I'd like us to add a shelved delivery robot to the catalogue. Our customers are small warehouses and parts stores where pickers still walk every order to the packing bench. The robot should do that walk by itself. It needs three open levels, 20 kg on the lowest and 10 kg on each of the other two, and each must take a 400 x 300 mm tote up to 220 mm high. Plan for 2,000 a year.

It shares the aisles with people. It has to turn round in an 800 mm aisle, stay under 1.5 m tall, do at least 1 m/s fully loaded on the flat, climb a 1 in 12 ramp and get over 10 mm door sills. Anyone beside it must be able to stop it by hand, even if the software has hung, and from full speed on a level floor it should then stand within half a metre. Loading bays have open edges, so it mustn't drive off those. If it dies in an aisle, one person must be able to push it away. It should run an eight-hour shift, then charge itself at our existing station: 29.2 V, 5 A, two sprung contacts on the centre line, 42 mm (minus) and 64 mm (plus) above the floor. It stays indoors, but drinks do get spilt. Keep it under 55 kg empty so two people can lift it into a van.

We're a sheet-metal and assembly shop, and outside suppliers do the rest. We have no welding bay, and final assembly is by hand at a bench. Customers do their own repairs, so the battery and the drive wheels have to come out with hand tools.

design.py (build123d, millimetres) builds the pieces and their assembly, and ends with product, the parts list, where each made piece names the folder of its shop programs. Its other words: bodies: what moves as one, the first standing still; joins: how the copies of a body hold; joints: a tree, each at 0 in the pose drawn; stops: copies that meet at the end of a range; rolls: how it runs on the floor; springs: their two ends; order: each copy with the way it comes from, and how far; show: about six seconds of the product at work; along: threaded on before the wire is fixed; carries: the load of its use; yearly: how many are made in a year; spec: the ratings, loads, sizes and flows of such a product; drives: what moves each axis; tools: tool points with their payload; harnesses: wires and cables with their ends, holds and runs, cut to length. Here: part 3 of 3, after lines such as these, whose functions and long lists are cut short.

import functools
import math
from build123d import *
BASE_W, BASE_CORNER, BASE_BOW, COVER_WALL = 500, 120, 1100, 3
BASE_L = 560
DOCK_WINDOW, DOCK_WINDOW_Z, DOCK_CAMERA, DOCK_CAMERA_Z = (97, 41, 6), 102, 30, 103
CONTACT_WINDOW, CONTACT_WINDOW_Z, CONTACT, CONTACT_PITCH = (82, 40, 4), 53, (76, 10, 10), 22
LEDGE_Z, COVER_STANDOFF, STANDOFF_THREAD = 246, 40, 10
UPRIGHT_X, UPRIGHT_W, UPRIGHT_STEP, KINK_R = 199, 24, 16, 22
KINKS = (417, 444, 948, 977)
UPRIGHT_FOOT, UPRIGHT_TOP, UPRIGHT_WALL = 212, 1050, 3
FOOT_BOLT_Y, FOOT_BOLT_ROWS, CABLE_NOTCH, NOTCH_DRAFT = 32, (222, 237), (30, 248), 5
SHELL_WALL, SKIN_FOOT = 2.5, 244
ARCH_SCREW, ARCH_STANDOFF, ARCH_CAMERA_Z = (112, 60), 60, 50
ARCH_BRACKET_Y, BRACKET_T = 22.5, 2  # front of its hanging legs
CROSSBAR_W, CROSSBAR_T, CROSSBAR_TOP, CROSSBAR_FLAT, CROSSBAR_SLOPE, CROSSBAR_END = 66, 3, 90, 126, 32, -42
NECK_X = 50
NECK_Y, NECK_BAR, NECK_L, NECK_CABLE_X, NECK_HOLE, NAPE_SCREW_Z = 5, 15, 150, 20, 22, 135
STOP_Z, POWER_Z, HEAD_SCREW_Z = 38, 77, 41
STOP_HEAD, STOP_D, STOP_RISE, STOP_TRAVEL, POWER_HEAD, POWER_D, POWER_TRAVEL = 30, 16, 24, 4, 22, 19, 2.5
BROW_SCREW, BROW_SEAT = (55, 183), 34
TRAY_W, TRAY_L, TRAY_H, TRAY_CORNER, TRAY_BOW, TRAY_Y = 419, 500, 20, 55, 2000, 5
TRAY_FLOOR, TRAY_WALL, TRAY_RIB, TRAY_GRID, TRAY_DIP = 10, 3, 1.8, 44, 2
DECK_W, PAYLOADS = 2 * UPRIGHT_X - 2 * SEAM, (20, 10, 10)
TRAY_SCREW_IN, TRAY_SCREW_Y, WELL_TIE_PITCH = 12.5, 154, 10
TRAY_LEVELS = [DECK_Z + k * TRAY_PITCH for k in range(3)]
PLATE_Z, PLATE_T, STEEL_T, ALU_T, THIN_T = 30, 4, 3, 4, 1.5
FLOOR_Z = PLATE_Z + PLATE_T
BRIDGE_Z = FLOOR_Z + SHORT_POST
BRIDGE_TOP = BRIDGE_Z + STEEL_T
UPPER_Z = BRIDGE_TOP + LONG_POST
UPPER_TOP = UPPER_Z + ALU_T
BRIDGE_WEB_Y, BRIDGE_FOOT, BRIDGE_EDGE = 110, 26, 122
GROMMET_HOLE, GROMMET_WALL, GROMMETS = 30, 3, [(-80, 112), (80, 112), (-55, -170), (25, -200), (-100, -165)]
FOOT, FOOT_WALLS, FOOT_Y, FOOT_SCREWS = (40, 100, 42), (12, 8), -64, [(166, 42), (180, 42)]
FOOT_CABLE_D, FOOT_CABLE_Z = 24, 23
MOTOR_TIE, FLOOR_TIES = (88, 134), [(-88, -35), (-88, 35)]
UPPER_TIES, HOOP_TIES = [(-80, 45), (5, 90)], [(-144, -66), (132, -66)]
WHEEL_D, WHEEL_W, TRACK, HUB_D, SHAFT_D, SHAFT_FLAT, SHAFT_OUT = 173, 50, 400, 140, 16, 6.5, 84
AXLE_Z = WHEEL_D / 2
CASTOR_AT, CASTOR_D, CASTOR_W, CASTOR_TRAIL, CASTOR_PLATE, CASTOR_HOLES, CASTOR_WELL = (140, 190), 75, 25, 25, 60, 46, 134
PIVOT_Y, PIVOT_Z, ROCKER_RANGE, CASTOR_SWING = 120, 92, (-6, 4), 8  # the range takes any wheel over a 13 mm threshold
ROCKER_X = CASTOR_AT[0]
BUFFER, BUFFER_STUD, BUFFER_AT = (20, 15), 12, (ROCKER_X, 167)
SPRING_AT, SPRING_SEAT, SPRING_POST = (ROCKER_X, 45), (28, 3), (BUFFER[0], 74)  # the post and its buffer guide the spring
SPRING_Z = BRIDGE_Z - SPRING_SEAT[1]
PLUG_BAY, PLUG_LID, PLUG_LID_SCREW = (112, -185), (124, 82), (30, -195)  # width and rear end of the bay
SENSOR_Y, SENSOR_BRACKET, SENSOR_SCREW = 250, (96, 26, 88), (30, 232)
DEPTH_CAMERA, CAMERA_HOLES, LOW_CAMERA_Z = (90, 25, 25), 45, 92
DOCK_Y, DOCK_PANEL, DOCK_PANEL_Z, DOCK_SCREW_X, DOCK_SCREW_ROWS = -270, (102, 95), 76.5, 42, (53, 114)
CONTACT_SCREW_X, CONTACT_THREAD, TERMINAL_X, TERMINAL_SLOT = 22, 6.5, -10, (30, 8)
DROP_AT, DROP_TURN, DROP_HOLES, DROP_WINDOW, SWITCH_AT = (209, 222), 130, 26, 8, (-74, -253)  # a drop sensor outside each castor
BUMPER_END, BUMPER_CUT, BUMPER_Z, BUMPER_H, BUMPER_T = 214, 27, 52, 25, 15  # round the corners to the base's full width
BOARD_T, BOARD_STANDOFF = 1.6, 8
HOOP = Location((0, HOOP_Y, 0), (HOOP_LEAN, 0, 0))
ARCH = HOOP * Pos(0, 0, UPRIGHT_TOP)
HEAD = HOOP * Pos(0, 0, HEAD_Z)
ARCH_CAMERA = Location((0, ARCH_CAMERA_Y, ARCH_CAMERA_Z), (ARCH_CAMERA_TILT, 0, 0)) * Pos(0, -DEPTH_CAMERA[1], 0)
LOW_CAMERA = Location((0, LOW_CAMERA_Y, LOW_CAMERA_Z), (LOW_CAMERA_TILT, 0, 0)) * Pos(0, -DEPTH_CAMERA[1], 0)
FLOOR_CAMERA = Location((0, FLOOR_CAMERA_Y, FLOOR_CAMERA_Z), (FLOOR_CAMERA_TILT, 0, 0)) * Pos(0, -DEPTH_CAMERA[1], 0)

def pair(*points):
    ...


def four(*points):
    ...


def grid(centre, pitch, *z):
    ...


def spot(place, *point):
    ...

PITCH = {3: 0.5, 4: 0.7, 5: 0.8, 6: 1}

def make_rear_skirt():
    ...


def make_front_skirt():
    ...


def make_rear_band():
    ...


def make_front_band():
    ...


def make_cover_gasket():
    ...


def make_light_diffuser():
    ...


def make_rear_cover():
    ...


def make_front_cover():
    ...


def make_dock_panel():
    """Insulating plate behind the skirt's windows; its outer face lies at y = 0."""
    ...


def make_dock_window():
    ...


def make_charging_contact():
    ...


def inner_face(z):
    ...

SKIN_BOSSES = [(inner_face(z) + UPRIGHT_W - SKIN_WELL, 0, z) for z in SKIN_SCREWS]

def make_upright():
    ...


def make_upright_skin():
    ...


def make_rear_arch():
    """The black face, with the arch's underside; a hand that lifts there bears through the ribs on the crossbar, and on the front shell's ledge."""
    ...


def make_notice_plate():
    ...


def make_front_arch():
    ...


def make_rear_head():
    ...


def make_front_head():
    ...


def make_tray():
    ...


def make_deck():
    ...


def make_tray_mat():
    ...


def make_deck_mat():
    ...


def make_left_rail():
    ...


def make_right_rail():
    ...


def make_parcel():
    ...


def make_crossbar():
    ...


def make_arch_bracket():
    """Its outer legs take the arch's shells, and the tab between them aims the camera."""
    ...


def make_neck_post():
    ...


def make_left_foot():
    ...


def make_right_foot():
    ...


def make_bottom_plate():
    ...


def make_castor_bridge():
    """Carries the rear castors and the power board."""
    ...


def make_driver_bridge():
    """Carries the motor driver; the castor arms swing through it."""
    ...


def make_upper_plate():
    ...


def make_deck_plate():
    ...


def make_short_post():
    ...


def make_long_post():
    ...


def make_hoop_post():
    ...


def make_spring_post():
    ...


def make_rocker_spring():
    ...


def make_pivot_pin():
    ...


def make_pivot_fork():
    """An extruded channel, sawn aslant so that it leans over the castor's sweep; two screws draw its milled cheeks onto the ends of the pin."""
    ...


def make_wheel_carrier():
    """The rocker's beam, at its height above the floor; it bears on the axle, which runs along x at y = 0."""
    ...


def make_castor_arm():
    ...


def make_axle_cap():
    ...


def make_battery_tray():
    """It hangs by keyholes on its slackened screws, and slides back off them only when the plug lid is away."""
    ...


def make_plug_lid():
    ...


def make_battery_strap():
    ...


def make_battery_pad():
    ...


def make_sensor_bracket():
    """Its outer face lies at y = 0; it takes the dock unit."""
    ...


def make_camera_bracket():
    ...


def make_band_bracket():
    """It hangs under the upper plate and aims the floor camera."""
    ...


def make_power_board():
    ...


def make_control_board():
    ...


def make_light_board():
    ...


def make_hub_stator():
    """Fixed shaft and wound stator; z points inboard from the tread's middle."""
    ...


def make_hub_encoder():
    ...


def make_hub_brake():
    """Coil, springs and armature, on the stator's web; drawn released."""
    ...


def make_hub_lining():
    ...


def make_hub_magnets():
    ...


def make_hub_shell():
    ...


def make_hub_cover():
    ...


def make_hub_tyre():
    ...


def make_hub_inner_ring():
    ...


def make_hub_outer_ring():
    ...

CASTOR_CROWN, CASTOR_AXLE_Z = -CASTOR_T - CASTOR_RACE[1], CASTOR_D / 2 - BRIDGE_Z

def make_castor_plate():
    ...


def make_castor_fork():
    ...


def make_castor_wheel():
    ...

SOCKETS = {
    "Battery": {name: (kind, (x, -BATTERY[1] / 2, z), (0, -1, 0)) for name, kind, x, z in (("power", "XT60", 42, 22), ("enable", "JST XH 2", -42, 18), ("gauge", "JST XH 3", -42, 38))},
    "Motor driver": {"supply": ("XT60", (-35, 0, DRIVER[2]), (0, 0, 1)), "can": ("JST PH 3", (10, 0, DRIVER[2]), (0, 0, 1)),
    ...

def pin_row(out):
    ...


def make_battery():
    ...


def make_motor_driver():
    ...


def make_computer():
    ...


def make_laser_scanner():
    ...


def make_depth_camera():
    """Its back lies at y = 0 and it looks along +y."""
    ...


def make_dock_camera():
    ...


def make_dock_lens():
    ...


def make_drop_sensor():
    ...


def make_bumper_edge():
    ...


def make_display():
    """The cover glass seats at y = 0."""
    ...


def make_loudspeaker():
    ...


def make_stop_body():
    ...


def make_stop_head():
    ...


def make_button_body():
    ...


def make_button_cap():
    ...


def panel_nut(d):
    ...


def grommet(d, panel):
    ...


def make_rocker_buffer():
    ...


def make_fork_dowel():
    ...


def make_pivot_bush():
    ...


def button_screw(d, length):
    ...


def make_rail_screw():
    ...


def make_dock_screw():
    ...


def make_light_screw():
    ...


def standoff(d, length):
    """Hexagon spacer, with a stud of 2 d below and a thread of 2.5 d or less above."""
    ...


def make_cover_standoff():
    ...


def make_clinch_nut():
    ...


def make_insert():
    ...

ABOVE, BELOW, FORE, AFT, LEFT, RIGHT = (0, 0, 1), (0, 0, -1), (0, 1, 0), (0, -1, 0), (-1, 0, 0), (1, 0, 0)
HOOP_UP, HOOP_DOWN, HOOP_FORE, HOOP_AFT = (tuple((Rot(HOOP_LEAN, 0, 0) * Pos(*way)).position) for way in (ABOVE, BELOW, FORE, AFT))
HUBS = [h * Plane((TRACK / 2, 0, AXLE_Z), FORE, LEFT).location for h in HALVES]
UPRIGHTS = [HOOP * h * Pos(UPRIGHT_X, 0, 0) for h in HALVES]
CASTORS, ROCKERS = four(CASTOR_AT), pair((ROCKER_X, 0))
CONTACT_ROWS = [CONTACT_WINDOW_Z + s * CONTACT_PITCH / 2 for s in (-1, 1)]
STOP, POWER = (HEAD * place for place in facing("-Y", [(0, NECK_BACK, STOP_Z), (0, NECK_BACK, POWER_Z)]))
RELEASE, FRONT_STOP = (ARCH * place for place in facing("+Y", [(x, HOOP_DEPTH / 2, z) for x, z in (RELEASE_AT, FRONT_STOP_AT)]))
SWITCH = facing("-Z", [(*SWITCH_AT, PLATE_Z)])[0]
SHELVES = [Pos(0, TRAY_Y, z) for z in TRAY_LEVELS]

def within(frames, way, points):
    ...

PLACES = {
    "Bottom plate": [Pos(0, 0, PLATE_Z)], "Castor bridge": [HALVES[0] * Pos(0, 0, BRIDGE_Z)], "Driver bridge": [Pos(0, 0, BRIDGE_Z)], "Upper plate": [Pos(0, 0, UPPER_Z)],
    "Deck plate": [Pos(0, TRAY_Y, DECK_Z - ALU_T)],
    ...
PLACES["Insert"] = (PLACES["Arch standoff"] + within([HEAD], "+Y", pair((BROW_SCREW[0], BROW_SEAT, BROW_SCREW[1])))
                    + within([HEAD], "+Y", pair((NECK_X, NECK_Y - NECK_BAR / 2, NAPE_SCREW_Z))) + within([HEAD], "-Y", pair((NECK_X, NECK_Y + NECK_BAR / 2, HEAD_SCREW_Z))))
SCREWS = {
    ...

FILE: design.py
    "Neck screw": (6, 16, within([ARCH], "-Z", pair((NECK_X, NECK_Y, CROSSBAR_TOP - CROSSBAR_T - BRACKET_T)))),
    "Arch screw": (4, 12, within([ARCH], "+Y", pair((ARCH_SCREW[0], ARCH_BRACKET_Y + SHELL_WALL, ARCH_SCREW[1])))),
    "Head screw": (4, 25, within([HEAD], "-Y", pair((NECK_X, NECK_Y - NECK_BAR / 2 - SHELL_WALL, HEAD_SCREW_Z)))),
    "Nape screw": (4, 25, within([HEAD], "+Y", pair((NECK_X, NECK_Y + NECK_BAR / 2, NAPE_SCREW_Z)))),
    "Brow screw": (4, 10, within([HEAD], "+Y", pair((BROW_SCREW[0], BROW_SEAT + SHELL_WALL, BROW_SCREW[1])))),
    "Skin screw": (4, 10, within(UPRIGHTS, "+X", [(x + SHELL_WALL, y, z) for x, y, z in SKIN_BOSSES])),
    "Tray screw": (4, 8, [p for place, w in zip(SHELVES, (DECK_W, TRAY_W, TRAY_W)) for p in within([place], "+Z", four((w / 2 - TRAY_SCREW_IN, TRAY_SCREW_Y, TRAY_WALL)))]),
}
PLACES.update({name: places for name, (_, _, places) in SCREWS.items()})


def placed(name, piece=None):
    piece = button_screw(*SCREWS[name][:2]) if piece is None else piece
    return [place * piece for place in PLACES[name]]


def some(name, first=1, count=None):
    """Names of a piece's copies: all, or count of them from the first."""
    return [f"{name}-{k}" for k in range(first, first + count if count else len(PLACES[name]) + 1)]


# ---------------------------------------------------------------- wiring
# +BAT, 25.6 V, 14 A: the battery feeds the power board; the main switch under the base shuts it off for transport and service. Its gauge reports charge, current and heat by CAN.
# +DOCK, 29.2 V, 5 A: through F2, the relay K3 and the diode D6 in series to +BAT, so the contacts are never live from the battery.
# +DRIVE, 12 A, 36 A for a moment: through F1 and the 30 A stop relays K1 and K2 to the motor driver, and by phase and encoder leads to both hub motors.
# +BRAKE, 1 A to lift, 0.2 A to hold: through K1, Q4, F4 and D13 to both brakes, and back through Q6, which the controller pulses. Without it springs apply the brakes.
# Release: while the button in the arch is held, the battery feeds the brakes through F6 and D14, and Q7 closes their return, with the stop pressed or the robot off; the drives stay dead.
# The controller shuts down with a tenth of the charge left, which keeps 2.4 hours of release, at 1 A, for pushing a flat robot to its dock.
# Stop: the two buttons are wired in series. Either contact of either button at once drops its relay and the brakes, whatever the controller does.
# The brakes stop 85 kg from 1.0 m/s in 0.31 m, and hold it on 9 degrees.
# +12V, 2.6 A: from the power board's converter to the control board and the computer; behind a 1 A fuse to stop contacts, display and light.
# The power button or the dock starts that converter; the controller holds it on, and lets go when the computer has shut down.
# +5V, 0.4 A, and +3V3, 0.1 A: made on the control board for drop sensors, bumper, sound, controller, gyro and the CAN line to motor driver and battery.
# USB, 5 V, 1.7 A: from the computer to the scanner, the three depth cameras and the dock camera.
# Under way, scanner and depth cameras find obstacles, and the camera in the band finds floor edges; drop sensors and bumper guard creeping and reversing, at 0.2 m/s.

LINK_NETS = ["+12V", "+12V", "GND", "GND", "STOP_A", "STOP_B", "KEY_FEED", "KEY", "RELAY_A", "RELAY_B", "CHARGE_EN", "POWER_HOLD", "MID_SENSE", "DRIVE_SENSE", "DOCK_SENSE", "GND",
             "BRAKE_EN", "GND", "RELEASE_FEED", "RELEASE"]
HEAD_NETS = ["+12V_AUX", "STOP_A", "+12V_AUX", "STOP_B", "KEY_FEED", "KEY", "SPEAKER_P", "SPEAKER_N", "+12V_AUX", "GND", "RELEASE_FEED", "RELEASE"]
COMPUTER_NETS, CAN_NETS, LIGHT_NETS, BRAKE_NETS = ["+12V", "GND", "TX", "RX"], ["CAN_H", "CAN_L", "GND"], ["+12V_AUX", "LIGHT"], ["+BRAKE", "BRAKE_RETURN"]
FRONT_NETS = ["+5V", "DROP_FL", "GND", "+5V", "DROP_FR", "GND", "BUMPER", "GND"]
REAR_NETS = ["+5V", "DROP_RL", "GND", "+5V", "DROP_RR", "GND", *CAN_NETS]
COLOURS = {"+12V": "yellow", "+12V_AUX": "orange", "+5V": "red", "+BRAKE": "red", "BRAKE_RETURN": "black", "RELEASE_FEED": "red", "RELEASE": "pink", "GND": "black"}
SIGNAL_COLOURS = ["white", "blue", "green", "grey", "violet", "brown"]
CHANNEL_Y, CHANNEL_TAPES, SHOULDER_TAPE, FOOT_RUN = -12, (290, 380, 490, 625, 760, 895, 1010), 160, {-1: 136, 1: 142}


def aim(place, way):
    return tuple(round(v, 5) for v in (place * Pos(*way)).position - place.position)


def socket(copy, name, **more):
    piece, number = copy.rsplit("-", 1)
    (kind, at, out), place = SOCKETS[piece][name], PLACES[piece][int(number) - 1]
    return {"on": copy, "by": kind, "at": spot(place, *at), "out": aim(place, out), "row": aim(place, pin_row(out)), **more}


def header(board, ref):
    return {"board": f"{board} board-1", "ref": ref}


def tags(copy, place, points, by="spade 2.8"):
    """The tags on a unit's back, numbered from 1."""
    middle = [sum(values) / len(points) for values in zip(*points)]
    return {"on": copy, "by": by, "at": spot(place, *middle), "out": aim(place, BELOW), "pins": {str(k): spot(place, *p) for k, p in enumerate(points, 1)}}


def tie(copy, at, z, bundle, along=FORE):
    return {"tie": copy, "at": (*at, z + bundle / 2), "along": along}


def tape(copy, at, along):
    return {"by": "tape", "on": copy, "at": at, "along": along}


def leads(nets, start, end, size, amps=0.1, first=1):
    """Wires from a row of pins, from the first on, to the pins of another end."""
    return [[net, f"{start}.{first + k}", f"{end}.{k + 1}", f"{size} {COLOURS.get(net, SIGNAL_COLOURS[(first + k) % 6])}", amps if net in COLOURS else 0.05] for k, net in enumerate(nets)]


def power_pair(net, start, end, size, amps):
    return [["GND", f"{start}.1", f"{end}.1", f"{size} black silicone", amps], [net, f"{start}.2", f"{end}.2", f"{size} red silicone", amps]]


def usb(start, end, d, amps):
    return {"kind": "USB cable", "d": d, "from": start, "to": end, "amps": amps}


def in_channel(side, z, bundle):
    return spot(HOOP, side * (UPRIGHT_X + inner_face(z) + UPRIGHT_WALL + bundle / 2), CHANNEL_Y, z)

def hoop_holds(k, bundle):
    """A tie at the upright's foot, and tapes up its channel and under the crossbar's shoulder."""
    side, slope = 2 * k - 3, math.radians(CROSSBAR_SLOPE)
    under = CROSSBAR_TOP - (SHOULDER_TAPE - CROSSBAR_FLAT) * math.tan(slope) - (CROSSBAR_T + bundle / 2) / math.cos(slope)
    return {"foot": tie("Upper plate-1", HOOP_TIES[k - 1], UPPER_TOP, bundle, (side, 0, 0)),
            **{f"at {z}": tape(f"Upright-{k}", in_channel(side, z, bundle), HOOP_UP) for z in CHANNEL_TAPES},
            "shoulder": tape("Crossbar-1", spot(ARCH, side * SHOULDER_TAPE, CHANNEL_Y, under), aim(ARCH, (-side * math.cos(slope), 0, math.sin(slope))))}


def hoop_run(side, bundle):
    """From the tie through the foot and up the channel to the shoulder."""
    run = ["foot", FOOT_RUN[side], (side * (UPRIGHT_X - FOOT[0]), FOOT_Y, UPPER_TOP + FOOT_WALLS[1] + bundle),
           (side * (UPRIGHT_X - 8), FOOT_Y - 4, UPPER_TOP + FOOT_CABLE_Z - 4), spot(HOOP, side * (UPRIGHT_X + 12), -6, CABLE_NOTCH[1])]
    for low, high in zip(CHANNEL_TAPES, CHANNEL_TAPES[1:]):
        bends = [in_channel(side, z + 4 * (-1) ** (k + 1), bundle + 6) for k, z in enumerate(KINKS) if low < z < high]
        run += [f"at {low}", high - low + 2 + 4 * len(bends), *bends]
    return [*run, f"at {CHANNEL_TAPES[-1]}", 130, *[spot(ARCH, side * x, CHANNEL_Y, z) for x, z in ((207, 12), (193, 35))], "shoulder"]


def brake_plug(side, out, mates):
    """One half of the pair that lies behind the motor driver; out is 1 toward the wheel."""
    return {"by": "JST SM 2", "at": (side * BRAKE_PLUG[0], *BRAKE_PLUG[1:]), "out": (side * out, 0, 0), "row": FORE, "mates": mates, "keyed": "label"}


def motor_lead(k, name):
    side = 2 * k - 3
    phases, encoder = [f"{name[0].upper()}_{p}" for p in "UVW"], [f"{name[0].upper()}_{p}" for p in ("5V", "0V", "A", "B", "HALL_U", "HALL_V", "HALL_W", "HEAT")]
    return {"name": f"{name.capitalize()} motor", "after": "Driver screw-1",
            "ends": {"hub": {"on": f"Hub stator-{k}", "by": "lead", "at": spot(HUBS[k - 1], 0, 0, SHAFT_OUT), "out": (-side, 0, 0), "pitch": 0},
                     **{what: socket("Motor driver-1", f"{name} {what}", keyed="label") for what in ("phases", "encoder")},
                     "brake": brake_plug(side, 1, f"Drive supply.{name}")},
            "holds": {"bridge": tie("Driver bridge-1", (side * MOTOR_TIE[0], MOTOR_TIE[1]), BRIDGE_TOP, 7.5)},
            "runs": [{"via": ["hub", 165, (side * 82, 30, 98), (side * MOTOR_TIE[0], 80, 116), "bridge"], "cover": "braid"}, ["bridge", 45, "brake"], ["bridge", 50, "phases"], ["bridge", 75, "encoder"]],
            "wires": [[net, f"hub.{n}", f"phases.{n}", f"AWG18 silicone {colour}", 6] for n, (net, colour) in enumerate(zip(phases, ("yellow", "green", "blue")), 1)]
            + [[net, f"hub.{n + 3}", f"encoder.{n}", f"AWG28 silicone {SIGNAL_COLOURS[n % 6]}", 0.05] for n, net in enumerate(encoder, 1)]
            + [[net, f"hub.{n + 11}", f"brake.{n}", f"AWG26 silicone {COLOURS[net]}", 0.5] for n, net in enumerate(BRAKE_NETS, 1)]}


def overhead(x, y, along, bundle=2.6):
    return tape("Upper plate-1", (x, y, UPPER_Z - bundle / 2), along)


def corner_tapes(bridge, end):
    """They keep the drop sensors' leads from the castors."""
    return {f"{name} corner": tape(bridge, (side * (DROP_AT[0] - 16), end * (DROP_AT[1] - 16), BRIDGE_TOP + 1.3), (side, end, 0)) for name, side in (("left", -1), ("right", 1))}


def drop_leads(nets):
    return leads(nets[:3], "sensors", "left", "AWG26") + leads(nets[3:6], "sensors", "right", "AWG26", first=4)


BUTTON_TAGS, STOP_TAGS, SPEAKER_TAGS = pair((4.75, 0, -37)), grid((0, 0), (7, 7), -34), pair((3, 11, -3))
BUMPER_PLUG, SPEAKER_PLUG, BRAKE_PLUG = (-80, 215, 172), spot(HEAD, -26, 18, 58), (42, 143, 119)
HARNESSES = [
    {"name": "Battery lead", "after": "Board screw-1", "ends": {"pack": socket("Battery-1", "power"), "board": header("Power", "J1")},
     "runs": [{"via": ["pack", 195, (42, -134, 70), (48, -114, 105), (52, -135, 165), "board"], "cover": "braid"}], "wires": power_pair("+BAT", "pack", "board", "AWG14", 14)},
    {"name": "Drive supply", "after": "Board screw-1",
     "ends": {"board": header("Power", "J2"), "driver": socket("Motor driver-1", "supply"), "brakes": header("Power", "J5"),
              "left": brake_plug(-1, -1, "Left motor.brake"), "right": brake_plug(1, -1, "Right motor.brake")},
     "holds": {name: tie("Bottom plate-1", at, FLOOR_Z, 7.5) for name, at in zip(("rear", "front"), FLOOR_TIES)}
     | {"web 1": tape("Castor bridge-1", (-94, 3.8 - BRIDGE_WEB_Y, 78), ABOVE), "web 2": tape("Driver bridge-1", (-82, BRIDGE_WEB_Y - 3.8, 72), (0.4, 0, 1)),
        "shelf": tape("Driver bridge-1", (0, BRIDGE_EDGE + 6, BRIDGE_TOP + 2), FORE)},
     "runs": [["board", 140, (-68, -130, 164), (-84, -108, 130), "web 1", 95, "rear", 73, "front", 95, "web 2", 175, (-62, 110, 125), (-45, 150, 174), "driver"],
              ["brakes", 110, (-90, -120, 135), "web 1"], ["web 2", 110, (-40, 110, 106), "shelf"], ["shelf", 42, "left"], ["shelf", 42, "right"]],
     "wires": power_pair("+DRIVE", "board", "driver", "AWG14", 12) + leads(BRAKE_NETS, "brakes", "left", "AWG24", 0.5) + leads(BRAKE_NETS, "brakes", "right", "AWG24", 0.5, 3)},
    {"name": "Main switch lead", "after": "Board screw-1", "ends": {"pack": socket("Battery-1", "enable"), "switch": tags("Main switch body-1", SWITCH, BUTTON_TAGS)},
     "holds": {"floor": tape("Bottom plate-1", (-42, PLUG_BAY[1] - 9, FLOOR_Z + 1.5), AFT)},
     "runs": [["pack", 100, "floor", 120, (-38, -222, 55), (-50, -240, 92), "switch"]], "wires": leads(["ENABLE", "ENABLE_RETURN"], "pack", "switch", "AWG24")},
    {"name": "Charge lead", "after": "Board screw-1",
     "ends": {"board": header("Power", "J3"),
              **{name: {"on": f"Terminal screw-{k}", "by": "ring M3", "at": (TERMINAL_X, DOCK_Y, z), "out": RIGHT, "row": FORE, "after": "Terminal screw-1"}
                 for k, (name, z) in enumerate(zip(("minus", "plus"), CONTACT_ROWS), 1)}},
     "holds": {"fork": {"at": (12, -SENSOR_Y - 1, CONTACT_WINDOW_Z + 1), "along": FORE}, "bracket": tape("Sensor bracket-1", (32, BRACKET_T - SENSOR_Y + 2.7, 100), ABOVE)},
     "runs": [["plus", 28, "fork"], ["minus", 28, "fork"], {"via": ["fork", 59, (22, -238, 72), "bracket", 100, (45, -228, 142), "board"], "cover": "braid"}],
     "wires": [["+DOCK", "plus.1", "board.1", "AWG18 red silicone", 5], ["GND", "minus.1", "board.2", "AWG18 black silicone", 5]]},
    motor_lead(1, "left"), motor_lead(2, "right"),
    {"name": "Board link", "after": "Board screw-5", "ends": {"power": header("Power", "J4"), "control": header("Control", "J1")},
     "runs": [{"via": ["power", 190, (*GROMMETS[2], UPPER_Z), (-62, -145, 246), "control"], "cover": "braid"}], "wires": leads(LINK_NETS, "power", "control", "AWG24", 1.2)},
    {"name": "Light lead", "after": "Board screw-5", "ends": {"control": header("Control", "J5"), "light": header("Light", "J1")},
     "runs": [["control", 215, (-78, -150, 236), (GROMMETS[2][0] - 7, GROMMETS[2][1] - 3, UPPER_Z), "light"]], "wires": leads(LIGHT_NETS, "control", "light", "AWG26", 0.13)},
    {"name": "Computer link", "after": "Board screw-5", "ends": {"control": header("Control", "J2"), "computer": socket("Computer-1", "link")},
     "runs": [["control", 100, (-38, -122, 246), (-16, -136, 234), "computer"]], "wires": leads(COMPUTER_NETS, "control", "computer", "AWG22", 1.8)},
    {"name": "Front loom", "after": "Board screw-5",
     "ends": {"sensors": header("Control", "J6"), "can": header("Control", "J3"), "driver": socket("Motor driver-1", "can"),
              "left": socket("Drop sensor-3", "data", keyed="label"), "right": socket("Drop sensor-4", "data", keyed="label"),
              "bumper": {"by": "JST SM 2", "at": BUMPER_PLUG, "out": AFT, "row": RIGHT, "mates": "Bumper lead.plug"}},
     "holds": {"deck": tie("Upper plate-1", UPPER_TIES[0], UPPER_TOP, 4.5), "branch": overhead(-80, 152, FORE, 4.6),
               "middle": overhead(0, 200, RIGHT), "left over": overhead(-ROCKER_X, 200, LEFT), "right over": overhead(ROCKER_X, 200, RIGHT), **corner_tapes("Driver bridge-1", 1)},
     "runs": [["sensors", 85, "deck"], {"via": ["can", 85, "deck"], "cover": "twisted"}, ["deck", 125, (-82, 92, 218), (*GROMMETS[0], UPPER_Z), "branch"],
              {"via": ["branch", 140, (-30, 190, 180), "driver"], "cover": "twisted"}, ["branch", 65, "bumper"],
              ["branch", 95, "left over", 118, "left corner", 80, "left"], ["branch", 110, "middle", 143, "right over", 118, "right corner", 80, "right"]],
     "wires": [*leads(CAN_NETS, "can", "driver", "AWG26"), *drop_leads(FRONT_NETS), *leads(FRONT_NETS[6:], "sensors", "bumper", "AWG26", first=7)]},
    {"name": "Rear loom", "after": "Board screw-5",
     "ends": {"sensors": header("Control", "J7"), "pack": socket("Battery-1", "gauge"),
              "left": socket("Drop sensor-1", "data", keyed="label"), "right": socket("Drop sensor-2", "data", keyed="label")},
     "holds": {"branch": overhead(-100, -205, AFT, 4.2), "middle": overhead(-10, -238, RIGHT), "over": overhead(100, -215, (1, 0.4, 0)), **corner_tapes("Castor bridge-1", -1),
               "fork": {"at": (*GROMMETS[4], UPPER_Z + 12), "along": BELOW}},
     "runs": [["sensors", 80, "fork", 55, "branch"], {"via": ["fork", 200, (-85, -140, 182), (-40, -114, 150), (-40, -114, 100), "pack"], "cover": "twisted"},
              ["branch", 150, (-135, -215, 165), "left corner", 80, "left"], ["branch", 110, "middle", 120, "over", 150, "right corner", 80, "right"]],
     "wires": [*drop_leads(REAR_NETS), *leads(CAN_NETS, "sensors", "pack", "AWG26", first=7)]},
    {"name": "Bumper lead", "after": "@nose",  # it rises through the bridge's open notch, and its plug lies above the skirt
     "ends": {"edge": {"on": "Bumper edge-1", "by": "lead", "at": (0, BASE_L / 2 - 8, BUMPER_Z), "out": AFT}, "plug": {"by": "JST SM 2", "at": BUMPER_PLUG, "out": FORE, "row": RIGHT, "mates": "Front loom.bumper"}},
     "runs": [["edge", 190, (-30, 264, 54), (-58, 256, 80), (-62, 248, 125), "plug"]], "wires": leads(FRONT_NETS[6:], "edge", "plug", "AWG26")},
    {"name": "Scanner cable", "after": "Board screw-5", "ends": {"computer": socket("Computer-1", "scanner"), "scanner": socket("Laser scanner-1", "data")},
     "holds": {"deck": tie("Upper plate-1", UPPER_TIES[1], UPPER_TOP, 3.2)}, "runs": [["computer", 75, "deck", 80, "scanner"]], "cables": [usb("computer", "scanner", 3, 0.4)]},
    {"name": "Low camera cable", "after": "Board screw-5", "ends": {"computer": socket("Computer-1", "low camera"), "camera": socket("Depth camera-1", "data")},
     "holds": {"bridge": tape("Driver bridge-1", (10, 160, BRIDGE_Z - 2), FORE)},
     "runs": [["computer", 300, (70, 72, 236), (*GROMMETS[1], UPPER_Z), (58, 109, 115), (32, 122, 90), "bridge", 85, "camera"]], "cables": [usb("computer", "camera", 3.6, 0.4)]},
    {"name": "Floor camera cable", "after": "Board screw-5", "ends": {"computer": socket("Computer-1", "floor camera"), "camera": socket("Depth camera-3", "data")},
     "holds": {"under": overhead(25, 158, (-1, 1, 0), 3.8)},
     "runs": [["computer", 185, (55, 80, 228), (GROMMETS[1][0] - 5, GROMMETS[1][1] + 4, UPPER_Z), "under", 75, "camera"]], "cables": [usb("computer", "camera", 3.6, 0.4)]},
    {"name": "Dock camera cable", "after": "Board screw-5", "ends": {"computer": socket("Computer-1", "dock camera"), "camera": socket("Dock camera-1", "data")},
     "runs": [["computer", 195, (30, -175, 229), (*GROMMETS[3], UPPER_Z), (6, -222, 135), "camera"]], "cables": [usb("computer", "camera", 3, 0.1)]},
    {"name": "Head loom", "after": "Neck grommet-1",
     "ends": {"control": header("Control", "J4"), "stop": tags("Stop body-1", STOP, STOP_TAGS), "key": tags("Power button body-1", POWER, BUTTON_TAGS),
              "speaker": {"by": "JST SM 2", "at": SPEAKER_PLUG, "out": HOOP_DOWN, "row": RIGHT, "mates": "Speaker lead.plug"}, "display": socket("Display-1", "power"),
              "release": tags("Release button body-1", RELEASE, BUTTON_TAGS), "front": tags("Stop body-2", FRONT_STOP, STOP_TAGS)},
     "holds": {**hoop_holds(1, 5), "bracket": tape("Arch bracket-1", spot(ARCH, -85, CHANNEL_Y, CROSSBAR_TOP - CROSSBAR_T - BRACKET_T - 2.3), RIGHT),
               "neck": {"at": spot(HEAD, -NECK_CABLE_X, 0, 8), "along": HOOP_UP}},
     "runs": [{"via": ["control", 52, *hoop_run(-1, 5), 82, spot(ARCH, -ARCH_SCREW[0], CHANNEL_Y, 78), "bracket", 105, spot(ARCH, -45, -10, 64), spot(ARCH, -NECK_CABLE_X, 0, 84), "neck"], "cover": "braid"},
              ["neck", 85, "stop"], ["neck", 110, "key"], ["neck", 45, "speaker"], ["neck", 150, "display"], ["shoulder", 40, "release"],
              ["bracket", 275, spot(ARCH, -50, -14, 52), spot(ARCH, 0, -12, 32), spot(ARCH, 75, -12, 34), spot(ARCH, 122, -12, 44), "front"]],
     "wires": [*[wire for k, net, link, colour in ((1, "STOP_A", "blue", "green"), (3, "STOP_B", "grey", "violet")) for wire in (  # through both stop buttons in series
                   ["+12V_AUX", f"control.{k}", f"stop.{k}", "AWG26 orange", 0.1], [f"{net}_LINK", f"stop.{k + 1}", f"front.{k}", f"AWG26 {link}", 0.05],
                   [net, f"control.{k + 1}", f"front.{k + 1}", f"AWG26 {colour}", 0.05])], *leads(HEAD_NETS[4:6], "control", "key", "AWG26", first=5),
               *leads(HEAD_NETS[6:8], "control", "speaker", "AWG26", first=7), *leads(HEAD_NETS[8:10], "control", "display", "AWG26", 0.35, 9),
               *leads(HEAD_NETS[10:], "control", "release", "AWG26", 1, 11)]},
    {"name": "Speaker lead", "after": "Nape screw-1",
     "ends": {"coil": tags("Loudspeaker-1", PLACES["Loudspeaker"][0], SPEAKER_TAGS, "solder"), "plug": {"by": "JST SM 2", "at": SPEAKER_PLUG, "out": HOOP_UP, "row": RIGHT, "mates": "Head loom.speaker"}},
     "runs": [["coil", 115, "plug"]], "wires": leads(HEAD_NETS[6:8], "coil", "plug", "AWG26")},
    {"name": "Head USB", "after": "Neck grommet-1",
     "ends": {"port1": socket("Computer-1", "display"), "port2": socket("Computer-1", "arch camera"),
              "display": socket("Display-1", "data"), "camera": socket("Depth camera-2", "data")},
     "holds": {**hoop_holds(2, 7.5), "fork": {"at": spot(ARCH, 85, CHANNEL_Y - 4, 68), "along": aim(ARCH, (-1, 0, -0.4))}},
     "runs": [["port1", 47, "foot"], ["port2", 43, "foot"], [*hoop_run(1, 7.5), 85, spot(ARCH, ARCH_SCREW[0], CHANNEL_Y, 75), "fork"],
              ["fork", 110, spot(ARCH, 30, -26, ARCH_CAMERA_Z), "camera"], ["fork", 225, spot(ARCH, NECK_CABLE_X, 0, 86), "display"]],
     "cables": [{**usb("port1", "display", 4, 0.1), "kind": "USB cable, type C with DisplayPort lanes"}, usb("port2", "camera", 3.6, 0.4)]},
]

# ---------------------------------------------------------------- pieces

def made(material, finish, *names, **more):
    return {name: {"folder": name.lower().replace(" ", "_"), "material": material, "finish": finish, **more} for name in names}


def bought(what, material, finish, grams, **more):
    return {"bought": what, "material": material, "finish": finish, "grams": grams, **more}


def thread(male, d, start, end, pitch=None):
    start, end = ((0, 0, v) if isinstance(v, (int, float)) else v for v in (start, end))
    return {"male": male, "d": d, "pitch": pitch or PITCH[d], "from": start, "to": end}


def bought_standoff(d, length, grams):
    return bought(f"male-female hexagon standoff M{d} x {length} + {2 * d}, brass", "brass", "nickel", grams,
                  threads=[thread(True, d, 0, 0.5 - 2 * d), thread(False, d, length, length - min(2.5 * d, length - 2))])


def bought_button(name, action):
    what = f"sealed metal push switch M19, {action}, 1 NO, 5 A"
    return {f"{name} body": bought(what, "stainless steel 304", "#74797a paint", 21.6, threads=[thread(True, POWER_D, 0, -16, 1)]),
            f"{name} cap": bought(what, "stainless steel 304", "#74797a paint", 3.6),
            f"{name} nut": bought(what, "brass", "nickel", 4.2, threads=[thread(False, POWER_D, 0, -3, 1)])}


WHITE, GRAPHITE, BLACK = "#e6e9e8 plastic", "#23292b plastic", "#101112 plastic"
HUB_MOTOR = "hub servo motor 6.5 inch, 24 V, 6 A, 6 N m rated, 18 N m peak, 4096-step encoder, spring-applied 6 N m brake, 173 x 50 tyre, IP65"
CASTOR = "ball-race swivel castor, plate 60 x 60, 75 x 25 polyurethane wheel, 104 high, 75 kg"
STOP_BUTTON = "emergency stop button 16 mm, 30 mm head, twist release, 2 NC, 5 A"
DOCK_UNIT = "infrared docking camera, USB 5 V 0.5 W"
PIECES = {
    **made("mild steel S235", "black paint", "Bottom plate", "Castor bridge", "Driver bridge"),
    **made("mild steel S235", "zinc steel", "Crossbar"),
    **made("structural steel S355", "zinc steel", "Axle cap", "Castor arm"),
    **made("steel DC01", "zinc steel", "Battery tray", "Battery strap", "Plug lid", "Sensor bracket", "Camera bracket", "Band bracket", "Arch bracket"),
    **made("spring steel", "zinc steel", "Rocker spring"),
    **made("aluminium 5052-H32", "aluminium", "Upper plate"),
    **made("aluminium 5052-H32", "black paint", "Deck plate"),
    **made("aluminium 6061-T6", "aluminium", "Short post", "Long post", "Hoop post", "Spring post", "Wheel carrier", "Pivot fork", "Neck post", "Left foot", "Right foot"),
    **made("aluminium 6061-T6", "#3c4143 paint", "Left rail", "Right rail"),
    **made("aluminium A380", "#23292b paint", "Upright"),
    **made("stainless steel 303", "stainless steel", "Pivot pin"),
    **made("brass C360", "nickel", "Charging contact"),
    **made("ABS", GRAPHITE, "Rear skirt", "Front skirt"),
    **made("ABS", WHITE, "Rear band", "Front band", "Upright skin"),
    **made("ABS", BLACK, "Rear cover", "Front cover"),
    **made("PC-ABS", WHITE, "Front arch", "Rear head", "Front head"),
    **made("PC-ABS", GRAPHITE, "Rear arch"),
    **made("PC-ABS", BLACK, "Tray", "Deck"),
    **made("PC-ABS V0", BLACK, "Dock panel"),
    **made("PC", "#1490ff plastic", "Light diffuser"),
    **made("PC", "#aab5b0 plastic", "Notice plate"),
    **made("acrylic", "#050607 plastic", "Dock window"),
    **made("rubber EPDM", "#555859 rubber", "Tray mat", "Deck mat"),
    **made("foam", "black rubber", "Battery pad"),
    **made("FR4", "green", "Power board", "Control board"),
    **made("FR4", "white", "Light board"),
    "Hub stator": bought(HUB_MOTOR, "steel", "steel", 1550), "Hub encoder": bought(HUB_MOTOR, "FR4", "green", 20),
    "Hub brake": bought(HUB_MOTOR, "steel", "zinc steel", 370), "Hub lining": bought(HUB_MOTOR, "bakelite", "dark grey plastic", 12),
    "Hub magnets": bought(HUB_MOTOR, "steel", "nickel", 400), "Hub shell": bought(HUB_MOTOR, "aluminium", "aluminium", 950),
    "Hub cover": bought(HUB_MOTOR, "aluminium", "aluminium", 220), "Hub tyre": bought(HUB_MOTOR, "rubber", "black rubber", 530),
    "Hub inner ring": bought(HUB_MOTOR, "steel", "steel", 17), "Hub outer ring": bought(HUB_MOTOR, "steel", "steel", 23),
    "Castor plate": bought(CASTOR, "zinc steel", "zinc steel", 120), "Castor fork": bought(CASTOR, "zinc steel", "zinc steel", 180),
    "Castor wheel": bought(CASTOR, "rubber", "grey", 87),
    "Pivot bush": bought("flanged plain bush 12 x 14 x 15, flange 20, plastic", "filled pa6 with solid lubricant", "dark grey plastic", 1.1),
    "Rocker buffer": bought("rubber stop buffer 20 x 15 M6, one steel stud 12 mm", "rubber", "black rubber", 12, threads=[thread(True, 6, 0, -BUFFER_STUD)]),
    "Cover gasket": bought("self-adhesive closed-cell EPDM foam tape 6 x 2", "foam", "black rubber", 2),
    "Clinch nut": {"bought": "CLINCH M6"}, "Insert": {"bought": "INSERT M4x8"}, "Fork dowel": {"bought": "ISO2338 4x12"},
    "Battery": bought("LiFePO4 battery pack 25.6 V 24 Ah, 40 A, with protection board (BMS), thermistor, enable input and charge gauge on isolated CAN", "ABS", "#2458b8 plastic", 6000),
    "Motor driver": bought("dual hub servo motor driver 24 V, 2 x 15 A, 2 x 30 A peak, CAN", "aluminium", "black paint", 400),
    "Computer": bought("fanless navigation computer 12 V 12 W with USB-C DisplayPort output, Wi-Fi and built-in aerials", "aluminium", "dark grey paint", 450),
    "Laser scanner": bought("2D laser scanner 905 nm, 25 m, 270 degrees, USB 5 V 2 W", "PC", BLACK, 190),
    "Depth camera": bought("stereo depth camera 90 x 25 x 25, USB-C 5 V 2 W", "aluminium", "black paint", 72,
                           threads=[thread(False, 3, (x, 0, 0), (x, 7, 0)) for x, in pair((CAMERA_HOLES / 2,))]),
    "Dock camera": bought(DOCK_UNIT, "aluminium", "aluminium", 35,
                          threads=[thread(False, 3, (x, 0, z), (x, 7, z)) for x, z in pair((CAMERA_HOLES / 2, LOW_CAMERA_Z - DOCK_CAMERA_Z))]),
    "Dock lens": bought(DOCK_UNIT, "PC", BLACK, 1),
    "Drop sensor": bought("infrared drop sensor 5 V 0.1 W", "ABS", BLACK, 5),
    "Bumper edge": bought("rubber safety switch edge 25 x 15 x 530 with lead and 8k2 end resistor, self-adhesive", "rubber", "black rubber", 120),
    "Display": bought("7 inch touch display 1024 x 600 with cover glass, 12 V 4 W, DisplayPort and touch over USB-C", "PC", BLACK, 260),
    "Loudspeaker": bought("loudspeaker 36 x 5.5, 8 ohm, 1 W", "zinc steel", "black", 9),
    "Stop body": bought(STOP_BUTTON, "pa6", BLACK, 10, threads=[thread(True, STOP_D, 0, -10, 1)]), "Stop head": bought(STOP_BUTTON, "pa6", "#8c3413 plastic", 6),
    "Stop nut": bought(STOP_BUTTON, "pa6", "grey plastic", 1.5, threads=[thread(False, STOP_D, 0, -3, 1)]),
    **bought_button("Power button", "momentary"), **bought_button("Release button", "momentary"), **bought_button("Main switch", "latching"),
    "Grommet": bought("rubber grommet for a 30 mm hole, 30 x 24, 4 mm panel", "rubber", "black rubber", 4, flexible=True),
    "Neck grommet": bought("rubber grommet for a 22 mm hole, 22 x 16, 5 mm panel", "rubber", "black rubber", 3, flexible=True),
    "Board standoff": bought_standoff(3, BOARD_STANDOFF, 1.8), "Arch standoff": bought_standoff(4, ARCH_STANDOFF, 21),
    "Cover standoff": bought(f"female-female hexagon standoff M4 x {COVER_STANDOFF}, brass", "brass", "nickel", 12,
                             threads=[thread(False, 4, 0, STANDOFF_THREAD), thread(False, 4, COVER_STANDOFF, COVER_STANDOFF - STANDOFF_THREAD)]),
    "Parcel": bought("film-wrapped parcel", "card", "#77797a plastic", 1000, prop=True),
    "Rail screw": {"bought": "ISO10642 M5x16 with nylon locking patch"}, "Dock screw": {"bought": "TAPPING 2.9x9.5"}, "Light screw": {"bought": "TAPPING 2.9x19"},
    **{name: {"bought": f"ISO7380 M{d}x{length} with nylon locking patch"} for name, (d, length, _) in SCREWS.items()},
}
for name in ("Cover screw", "Head screw", "Rail screw"):
    PIECES[name]["finish"] = "blackened steel"


# ---------------------------------------------------------------- order of assembly

def put(way, travel, *names):
    """A step; a piece's name stands for all its copies."""
    return {"put": [c for n in names for c in (some(n) if n in PLACES else [n])], "from": way, "travel": travel}


def unit(name, way, travel, *steps):
    return [{"group": name, "steps": list(steps)}, put(way, travel, "@" + name)]


def hub_fixed(k):
    return [f"Hub stator-{k}", f"Hub encoder-{k}", f"Hub brake-{k}", *some("Hub inner ring", 2 * k - 1, 2)]


def hub_turning(k):
    return [f"Hub {part}-{k}" for part in ("shell", "cover", "magnets", "lining", "tyre")] + some("Hub outer ring", 2 * k - 1, 2)


def of_side(name, k):
    """The left (1) or right (2) half of a piece's copies."""
    count = len(PLACES[name]) // 2
    return some(name, (k - 1) * count + 1, count)


def castor_steps(k):
    return [put(BELOW, 80, *[f"Castor {part}-{k}" for part in ("plate", "fork", "wheel")]), put(BELOW, 110, *some("Castor screw", 4 * k - 3, 4))]


def bridge_steps(k, name, *steps):
    return unit(name.lower(), ABOVE, 150, put(ABOVE, 10, name), *steps, put(ABOVE, 20, *some("Long post", 2 * k - 1, 2)), put(BELOW, 25, *some("Long post screw", 2 * k - 1, 2)))


def skirt_steps(k, name, way, *steps):
    """A skirt slides on with its standoffs, and is screwed from below."""
    standoffs, upper, lower = (some(piece, 4 * k - 3, 4) for piece in ("Cover standoff", "Skirt screw", "Standoff screw"))
    return [*unit(name, way, 300, *steps, put(BELOW, 130, *standoffs), put(ABOVE, 20, *upper)), put(BELOW, 110, *lower)]


def rocker_steps(k):
    bushes, screws = of_side("Pivot bush", k), of_side("Pivot screw", k)
    return unit(f"rocker {k}", ABOVE, 220, put(ABOVE, 10, f"Wheel carrier-{k}"), put(LEFT, 20, bushes[0]), put(RIGHT, 20, bushes[1]), put(RIGHT, 60, f"Pivot pin-{k}"),
                put(ABOVE, 10, f"Castor arm-{k}"), put(ABOVE, 30, *of_side("Arm screw", k)), *castor_steps(k + 2),
                *unit(f"fork {k}", BELOW, 110, put(ABOVE, 10, f"Pivot fork-{k}"), put(BELOW, 20, *of_side("Fork dowel", k))), put(LEFT, 30, screws[0]), put(RIGHT, 30, screws[1]),
                put(BELOW, 180, *hub_fixed(k), *hub_turning(k)), put(BELOW, 90, f"Axle cap-{k}"), put(BELOW, 100, *of_side("Cap screw", k)))


ORDER = [
    {"put": ["Bottom plate-1"]},
    put(ABOVE, 20, "Hoop post", *some("Short post", 1, 4)), put(BELOW, 25, *some("Hoop post screw", 1, 2), *some("Floor post screw", 1, 4)),
    put(BELOW, 45, "Main switch body", "Main switch cap"), put(ABOVE, 45, "Main switch nut"),
    put(ABOVE, 20, "Drop sensor"), put(ABOVE, 25, "Sensor screw"),
    *unit("dock", ABOVE, 100, put(AFT, 10, "Dock panel"), put(AFT, 10, "Dock window", "Charging contact"), put(FORE, 30, "Contact screw", "Terminal screw"),
          *unit("dock sensor", FORE, 40, put(AFT, 10, "Sensor bracket"), put(AFT, 10, "Dock camera", "Dock lens"), put(FORE, 40, *some("Camera screw", 1, 2))),
          put(FORE, 40, "Dock screw")),
    *unit("low camera", ABOVE, 100, put(FORE, 10, "Camera bracket"), put(FORE, 10, "Depth camera-1"), put(aim(LOW_CAMERA, AFT), 40, *some("Camera screw", 3, 2))),
    put(ABOVE, 100, *some("Bracket screw", 1, 4)),
    *bridge_steps(1, "Castor bridge", put(ABOVE, 10, "Clinch nut"), *castor_steps(1), *castor_steps(2)), *bridge_steps(2, "Driver bridge"),
    put(ABOVE, 180, "Bridge screw", *some("Floor post screw", 5)),
    *rocker_steps(1), *rocker_steps(2), put(BELOW, 50, "Fork screw"),
    *unit("battery", BELOW, 190, put(ABOVE, 10, "Battery tray"), put(ABOVE, 30, "Battery pad-1"), put(ABOVE, 30, "Battery"),
          *unit("strap", ABOVE, 160, put(ABOVE, 10, "Battery strap"), put(BELOW, 160, "Battery pad-2")), put(ABOVE, 160, "Strap screw")),
    put(BELOW, 20, "Hatch screw"),
    put(ABOVE, 100, "Motor driver", *some("Board standoff", 1, 4)), put(ABOVE, 100, "Power board"), put(ABOVE, 100, "Driver screw", *some("Board screw", 1, 4)),
    put(ABOVE, 20, "Rocker spring"),
    *unit("upper deck", ABOVE, 100, put(ABOVE, 10, "Upper plate"), put(ABOVE, 20, "Left foot", "Right foot", "Grommet", *some("Short post", 5, 4)),
          put(BELOW, 25, "Foot screw", *some("Deck post screw", 1, 4)), put(ABOVE, 20, *some("Cover standoff", 9), *some("Board standoff", 5)),
          put(BELOW, 25, *some("Standoff screw", 9), *some("Short post", 9), "Spring post"), put(ABOVE, 90, "Buffer post screw"), put(BELOW, 20, "Rocker buffer"),
          *unit("floor camera", BELOW, 50, put(FORE, 10, "Band bracket"), put(FORE, 10, "Depth camera-3"), put(aim(FLOOR_CAMERA, AFT), 15, *some("Camera screw", 7))),
          put(BELOW, 50, *some("Bracket screw", 5))),
    put(ABOVE, 90, *some("Long post screw", 5), *some("Hoop post screw", 3)),
    put(ABOVE, 80, "Computer", "Laser scanner", "Control board"), put(ABOVE, 80, "Unit screw", *some("Board screw", 5)),
    *skirt_steps(1, "tail", AFT, put(ABOVE, 10, "Rear skirt"), put(ABOVE, 10, "Light board"), put(ABOVE, 20, "Light diffuser"), put(ABOVE, 30, "Light screw")),
    *skirt_steps(2, "nose", FORE, put(ABOVE, 10, "Front skirt"), put(FORE, 30, "Bumper edge")),
    put(LEFT, 60, "Upright-1"), put(LEFT, 60, *some("Upright screw", 1, 4)), put(RIGHT, 60, "Upright-2"), put(RIGHT, 60, *some("Upright screw", 5)),
    put(HOOP_UP, 60, "Crossbar"), put(LEFT, 40, *some("Crossbar screw", 1, 4)), put(RIGHT, 40, *some("Crossbar screw", 5)),
    *unit("arch camera", HOOP_DOWN, 60, put(HOOP_FORE, 10, "Arch bracket"), put(HOOP_FORE, 10, "Depth camera-2"), put(aim(ARCH * ARCH_CAMERA, AFT), 50, *some("Camera screw", 5, 2))),
    *unit("arch front", HOOP_FORE, 110, put(HOOP_FORE, 10, "Front arch"), put(HOOP_FORE, 45, "Release button body", "Release button cap", "Stop body-2", "Stop head-2"),
          put(HOOP_AFT, 110, "Release button nut", "Stop nut-2")),
    put(HOOP_UP, 20, "Neck post"), put(HOOP_DOWN, 70, "Neck screw"), put(HOOP_DOWN, 20, "Neck grommet"),
    *unit("nape", HOOP_AFT, 100, put(HOOP_AFT, 10, "Rear head"), put(HOOP_AFT, 45, "Stop body-1", "Stop head-1"), put(HOOP_AFT, 45, "Power button body", "Power button cap"),
          put(HOOP_FORE, 90, "Stop nut-1", "Power button nut", *some("Insert", 3, 4))), put(HOOP_FORE, 40, "Nape screw"),
    *unit("face", HOOP_FORE, 60, put(HOOP_FORE, 10, "Front head"), put(HOOP_AFT, 40, *some("Insert", 7)), put(HOOP_AFT, 40, "Loudspeaker"), put(HOOP_FORE, 30, "Display")),
    put(HOOP_AFT, 80, "Head screw"), put(HOOP_FORE, 30, "Brow screw"),
    *unit("arch back", HOOP_AFT, 110, put(HOOP_AFT, 10, "Rear arch"), put(HOOP_AFT, 10, "Notice plate"), put(HOOP_FORE, 100, *some("Insert", 1, 2)), put(HOOP_FORE, 100, "Arch standoff")),
    put(HOOP_FORE, 50, "Arch screw"),
    put(LEFT, 40, "Upright skin-1"), put(LEFT, 40, *some("Skin screw", 1, 3)), put(RIGHT, 40, "Upright skin-2"), put(RIGHT, 40, *some("Skin screw", 4)),
    *unit("rear band", AFT, 300, put(ABOVE, 10, "Rear band"), put(ABOVE, 10, "Cover gasket-1")),
    *unit("front band", FORE, 300, put(ABOVE, 10, "Front band"), put(ABOVE, 10, "Cover gasket-2")),
    put(BELOW, 20, "Plug lid"), put(BELOW, 20, "Lid screw"),
    {"put": ["Front cover-1"], "path": [[40 * v for v in HOOP_UP], [0, 380, 0]]}, {"put": ["Rear cover-1"], "path": [[40 * v for v in HOOP_UP], [0, -240, 0]]},
    put(ABOVE, 40, "Cover screw"), put(ABOVE, 20, "Deck plate"), put(ABOVE, 25, *some("Deck post screw", 5)),
    put(RIGHT, 40, "Left rail"), put(RIGHT, 50, *some("Rail screw", 1, 4)), put(LEFT, 40, "Right rail"), put(LEFT, 50, *some("Rail screw", 5)),
    {"put": ["Deck-1", *some("Tray")], "path": [[0, 0, 25], [0, 540, 0]]},
    put(ABOVE, 30, "Tray screw"), put(ABOVE, 20, "Tray mat", "Deck mat"), put(ABOVE, 20, "Parcel"),
]

LOAD_LEVELS = ["Deck-1", "Tray-1", "Tray-2"]
SIDES = {1: "left", 2: "right"}
BUTTONS = {"stop": ("Stop head-1", STOP, HOOP_FORE, STOP_TRAVEL), "front stop": ("Stop head-2", FRONT_STOP, HOOP_AFT, STOP_TRAVEL), "power": ("Power button cap-1", POWER, HOOP_FORE, POWER_TRAVEL),
           "release": ("Release button cap-1", RELEASE, HOOP_AFT, POWER_TRAVEL), "main": ("Main switch cap-1", SWITCH, ABOVE, POWER_TRAVEL)}


if __name__ == "__main__":
    assembly = Compound(children=[
        *placed("Bottom plate", make_bottom_plate()),  # Bottom plate
        *placed("Castor bridge", make_castor_bridge()),  # Castor bridge
        *placed("Driver bridge", make_driver_bridge()),  # Driver bridge
        *placed("Upper plate", make_upper_plate()),  # Upper plate
        *placed("Deck plate", make_deck_plate()),  # Deck plate
        *placed("Short post", make_short_post()),  # Short post
        *placed("Long post", make_long_post()),  # Long post
        *placed("Hoop post", make_hoop_post()),  # Hoop post
        *placed("Spring post", make_spring_post()),  # Spring post
        *placed("Rocker spring", make_rocker_spring()),  # Rocker spring
        *placed("Rocker buffer", make_rocker_buffer()),  # Rocker buffer
        *placed("Pivot fork", make_pivot_fork()),  # Pivot fork
        *placed("Fork dowel", make_fork_dowel()),  # Fork dowel
        *placed("Pivot pin", make_pivot_pin()),  # Pivot pin
        *placed("Pivot bush", make_pivot_bush()),  # Pivot bush
        *placed("Wheel carrier", make_wheel_carrier()),  # Wheel carrier
        *placed("Castor arm", make_castor_arm()),  # Castor arm
        *placed("Axle cap", make_axle_cap()),  # Axle cap
        *placed("Hub stator", make_hub_stator()),  # Hub stator
        *placed("Hub encoder", make_hub_encoder()),  # Hub encoder
        *placed("Hub brake", make_hub_brake()),  # Hub brake
        *placed("Hub lining", make_hub_lining()),  # Hub lining
        *placed("Hub magnets", make_hub_magnets()),  # Hub magnets
        *placed("Hub shell", make_hub_shell()),  # Hub shell
        *placed("Hub cover", make_hub_cover()),  # Hub cover
        *placed("Hub tyre", make_hub_tyre()),  # Hub tyre
        *placed("Hub inner ring", make_hub_inner_ring()),  # Hub inner ring
        *placed("Hub outer ring", make_hub_outer_ring()),  # Hub outer ring
        *placed("Castor plate", make_castor_plate()),  # Castor plate
        *placed("Castor fork", make_castor_fork()),  # Castor fork
        *placed("Castor wheel", make_castor_wheel()),  # Castor wheel
        *placed("Clinch nut", make_clinch_nut()),  # Clinch nut
        *placed("Battery tray", make_battery_tray()),  # Battery tray
        *placed("Battery pad", make_battery_pad()),  # Battery pad
        *placed("Battery", make_battery()),  # Battery
        *placed("Battery strap", make_battery_strap()),  # Battery strap
        *placed("Plug lid", make_plug_lid()),  # Plug lid
        *placed("Motor driver", make_motor_driver()),  # Motor driver
        *placed("Power board", make_power_board()),  # Power board
        *placed("Control board", make_control_board()),  # Control board
        *placed("Light board", make_light_board()),  # Light board
        *placed("Board standoff", standoff(3, BOARD_STANDOFF)),  # Board standoff
        *placed("Computer", make_computer()),  # Computer
        *placed("Laser scanner", make_laser_scanner()),  # Laser scanner
        *placed("Grommet", grommet(GROMMET_HOLE, ALU_T)),  # Grommet
        *placed("Sensor bracket", make_sensor_bracket()),  # Sensor bracket
        *placed("Camera bracket", make_camera_bracket()),  # Camera bracket
        *placed("Band bracket", make_band_bracket()),  # Band bracket
        *placed("Drop sensor", make_drop_sensor()),  # Drop sensor
        *placed("Depth camera", make_depth_camera()),  # Depth camera
        *placed("Dock camera", make_dock_camera()),  # Dock camera
        *placed("Dock lens", make_dock_lens()),  # Dock lens
        *placed("Dock panel", make_dock_panel()),  # Dock panel
        *placed("Dock window", make_dock_window()),  # Dock window
        *placed("Charging contact", make_charging_contact()),  # Charging contact
        *placed("Main switch body", make_button_body()),  # Main switch body
        *placed("Main switch cap", make_button_cap()),  # Main switch cap
        *placed("Main switch nut", panel_nut(POWER_D)),  # Main switch nut
        *placed("Rear skirt", make_rear_skirt()),  # Rear skirt
        *placed("Front skirt", make_front_skirt()),  # Front skirt
        *placed("Rear band", make_rear_band()),  # Rear band
        *placed("Front band", make_front_band()),  # Front band
        *placed("Cover gasket", make_cover_gasket()),  # Cover gasket
        *placed("Rear cover", make_rear_cover()),  # Rear cover
        *placed("Front cover", make_front_cover()),  # Front cover

        *placed("Light diffuser", make_light_diffuser()),  # Light diffuser
        *placed("Bumper edge", make_bumper_edge()),  # Bumper edge
        *placed("Cover standoff", make_cover_standoff()),  # Cover standoff
        *placed("Left foot", make_left_foot()),  # Left foot
        *placed("Right foot", make_right_foot()),  # Right foot
        *placed("Upright", make_upright()),  # Upright
        *placed("Upright skin", make_upright_skin()),  # Upright skin
        *placed("Crossbar", make_crossbar()),  # Crossbar
        *placed("Arch bracket", make_arch_bracket()),  # Arch bracket
        *placed("Rear arch", make_rear_arch()),  # Rear arch
        *placed("Front arch", make_front_arch()),  # Front arch
        *placed("Notice plate", make_notice_plate()),  # Notice plate
        *placed("Arch standoff", standoff(4, ARCH_STANDOFF)),  # Arch standoff
        *placed("Neck grommet", grommet(NECK_HOLE, CROSSBAR_T + BRACKET_T)),  # Neck grommet
        *placed("Neck post", make_neck_post()),  # Neck post
        *placed("Rear head", make_rear_head()),  # Rear head
        *placed("Front head", make_front_head()),  # Front head
        *placed("Display", make_display()),  # Display
        *placed("Loudspeaker", make_loudspeaker()),  # Loudspeaker
        *placed("Stop body", make_stop_body()),  # Stop body
        *placed("Stop head", make_stop_head()),  # Stop head
        *placed("Stop nut", panel_nut(STOP_D)),  # Stop nut
        *placed("Power button body", make_button_body()),  # Power button body
        *placed("Power button cap", make_button_cap()),  # Power button cap
        *placed("Power button nut", panel_nut(POWER_D)),  # Power button nut
        *placed("Release button body", make_button_body()),  # Release button body
        *placed("Release button cap", make_button_cap()),  # Release button cap
        *placed("Release button nut", panel_nut(POWER_D)),  # Release button nut
        *placed("Left rail", make_left_rail()),  # Left rail
        *placed("Right rail", make_right_rail()),  # Right rail
        *placed("Deck", make_deck()),  # Deck
        *placed("Tray", make_tray()),  # Tray
        *placed("Deck mat", make_deck_mat()),  # Deck mat
        *placed("Tray mat", make_tray_mat()),  # Tray mat
        *placed("Parcel", make_parcel()),  # Parcel
        *placed("Rail screw", make_rail_screw()),  # Rail screw
        *placed("Dock screw", make_dock_screw()),  # Dock screw
        *placed("Light screw", make_light_screw()),  # Light screw
        *placed("Insert", make_insert()),  # Insert
        *placed("Floor post screw"),  # Floor post screw
        *placed("Long post screw"),  # Long post screw
        *placed("Deck post screw"),  # Deck post screw
        *placed("Hoop post screw"),  # Hoop post screw
        *placed("Buffer post screw"),  # Buffer post screw
        *placed("Fork screw"),  # Fork screw
        *placed("Pivot screw"),  # Pivot screw
        *placed("Arm screw"),  # Arm screw
        *placed("Bridge screw"),  # Bridge screw
        *placed("Castor screw"),  # Castor screw
        *placed("Cap screw"),  # Cap screw
        *placed("Strap screw"),  # Strap screw
        *placed("Hatch screw"),  # Hatch screw
        *placed("Lid screw"),  # Lid screw
        *placed("Bracket screw"),  # Bracket screw
        *placed("Driver screw"),  # Driver screw
        *placed("Sensor screw"),  # Sensor screw
        *placed("Unit screw"),  # Unit screw
        *placed("Board screw"),  # Board screw
        *placed("Camera screw"),  # Camera screw
        *placed("Contact screw"),  # Contact screw
        *placed("Terminal screw"),  # Terminal screw
        *placed("Standoff screw"),  # Standoff screw
        *placed("Skirt screw"),  # Skirt screw
        *placed("Cover screw"),  # Cover screw
        *placed("Foot screw"),  # Foot screw
        *placed("Upright screw"),  # Upright screw
        *placed("Crossbar screw"),  # Crossbar screw
        *placed("Neck screw"),  # Neck screw
        *placed("Arch screw"),  # Arch screw
        *placed("Head screw"),  # Head screw
        *placed("Nape screw"),  # Nape screw
        *placed("Brow screw"),  # Brow screw
        *placed("Skin screw"),  # Skin screw
        *placed("Tray screw"),  # Tray screw
    ])

product = {
    "name": "Shelved delivery robot",
    "yearly": 2000,
    "pieces": PIECES,
    "bodies": {
        "frame": ["Bottom plate-1"],
        **{f"{side} rocker": [f"Wheel carrier-{k}", f"Castor arm-{k}", f"Axle cap-{k}", *hub_fixed(k), f"Castor plate-{k + 2}", *some("Castor screw", 4 * k + 5, 4),
                              *of_side("Pivot bush", k), *of_side("Arm screw", k), *of_side("Cap screw", k)] for k, side in SIDES.items()},
        **{f"{side} hub": hub_turning(k) for k, side in SIDES.items()},
        **{f"castor {part} {k}": [f"Castor {part}-{k}"] for k in range(1, 5) for part in ("fork", "wheel")},
        **{f"{name} knob": [copy] for name, (copy, *_) in BUTTONS.items()},
    },
    "joins": [
        *[[nut, "Castor bridge-1", "press"] for nut in some("Clinch nut")],  # they clinch into the sheet
        *[[copy, f"{seat}-{k}", "press"] for name, seat in (("Pivot bush", "Wheel carrier"), ("Fork dowel", "Pivot fork")) for k in SIDES for copy in of_side(name, k)],
        *[[insert, shell, "press"] for first, count, shell in ((1, 2, "Rear arch-1"), (3, 4, "Rear head-1"), (7, 2, "Front head-1")) for insert in some("Insert", first, count)],
        ["Battery pad-1", "Battery tray-1", "glue"], ["Battery pad-2", "Battery strap-1", "glue"], ["Dock window-1", "Dock panel-1", "glue"],
        ["Bumper edge-1", "Front skirt-1", "glue"], ["Notice plate-1", "Rear arch-1", "glue"], ["Display-1", "Front head-1", "glue"], ["Loudspeaker-1", "Front head-1", "glue"],
        ["Cover gasket-1", "Rear band-1", "glue"], ["Cover gasket-2", "Front band-1", "glue"],
        *[[tray.replace("-", " mat-"), tray, "rests"] for tray in LOAD_LEVELS], ["Parcel-1", "Deck mat-1", "rests"],
    ],
    "joints": [
        *[joint for (k, side), (x,) in zip(SIDES.items(), pair((1,))) for joint in (
            {"name": f"{side} suspension", "type": "hinge", "on": "frame", "moves": f"{side} rocker", "at": [x * ROCKER_X, PIVOT_Y, PIVOT_Z], "axis": RIGHT, "range": ROCKER_RANGE},
            {"name": f"{side} wheel", "type": "hinge", "on": f"{side} rocker", "moves": f"{side} hub", "at": [x * TRACK / 2, 0, AXLE_Z], "axis": LEFT})],
        *[joint for k, ((x, y), body) in enumerate(zip(CASTORS, ("frame", "frame", "left rocker", "right rocker")), 1) for joint in (
            {"name": f"swivel {k}", "type": "hinge", "on": body, "moves": f"castor fork {k}", "at": [x, y, BRIDGE_Z + CASTOR_CROWN], "axis": ABOVE},
            {"name": f"castor {k}", "type": "hinge", "on": f"castor fork {k}", "moves": f"castor wheel {k}", "at": [x, y - CASTOR_TRAIL, CASTOR_D / 2], "axis": LEFT})],
        *[{"name": f"{name} button", "type": "slide", "on": "frame", "moves": f"{name} knob", "at": spot(place, 0, 0, 0), "axis": way, "range": [0, travel]}
          for name, (_, place, way, travel) in BUTTONS.items()],
    ],
    "stops": [{"joint": f"{side} suspension", "at": angle, "between": [f"{piece}-{k}", buffer]}
              for k, side in SIDES.items() for angle, piece, buffer in zip(ROCKER_RANGE, ("Wheel carrier", "Castor arm"), of_side("Rocker buffer", k))],
    "springs": [{"copy": f"Rocker spring-{k}", "from": [f"{side} rocker", [*at, SPRING_Z]], "to": ["frame", [*at, UPPER_Z]]} for (k, side), at in zip(SIDES.items(), pair(SPRING_AT))],
    "drives": [{"joint": f"{side} wheel", "by": [f"Hub stator-{k}", f"Hub magnets-{k}"], "rated": 6, "peak": 18, "speed": 160 * 6, "brake": True} for k, side in SIDES.items()],
    "rolls": {"along": FORE, "wheels": [[f"{side} wheel", f"Hub tyre-{k}"] for k, side in SIDES.items()] + [[f"castor {k}", f"Castor wheel-{k}"] for k in range(1, 5)]},
    "tools": [{"on": tray, "at": [0, TRAY_Y, z + TRAY_H], "payload_kg": kg} for tray, z, kg in zip(LOAD_LEVELS, TRAY_LEVELS, PAYLOADS)],
    "carries": [{"on": [tray], "newtons": 10 * kg} for tray, kg in zip(LOAD_LEVELS, PAYLOADS)],
    "harnesses": HARNESSES,
    "order": ORDER,
    "show": [
        {"move": {"power button": POWER_TRAVEL}, "seconds": 0.2},
        {"move": {"power button": 0}, "seconds": 0.2},
        {"light": True, "seconds": 0.4},
        {"move": {"roll": 700}, "seconds": 2.2},
        {"move": {f"swivel {k}": 180 for k in range(1, 5)}, "seconds": 0.8},
        {"move": {"roll": 0}, "seconds": 2.2},
        {"move": {"stop button": STOP_TRAVEL}, "seconds": 0.3},
    ],
    # The mass is an estimate: 45 kg empty, and the parcel.
    "spec": {"size": [BASE_W, BASE_L + BUMPER_T, 1350], "grams": 46000, "volts": 25.6, "watts": 58, "run_hours": 8},
}
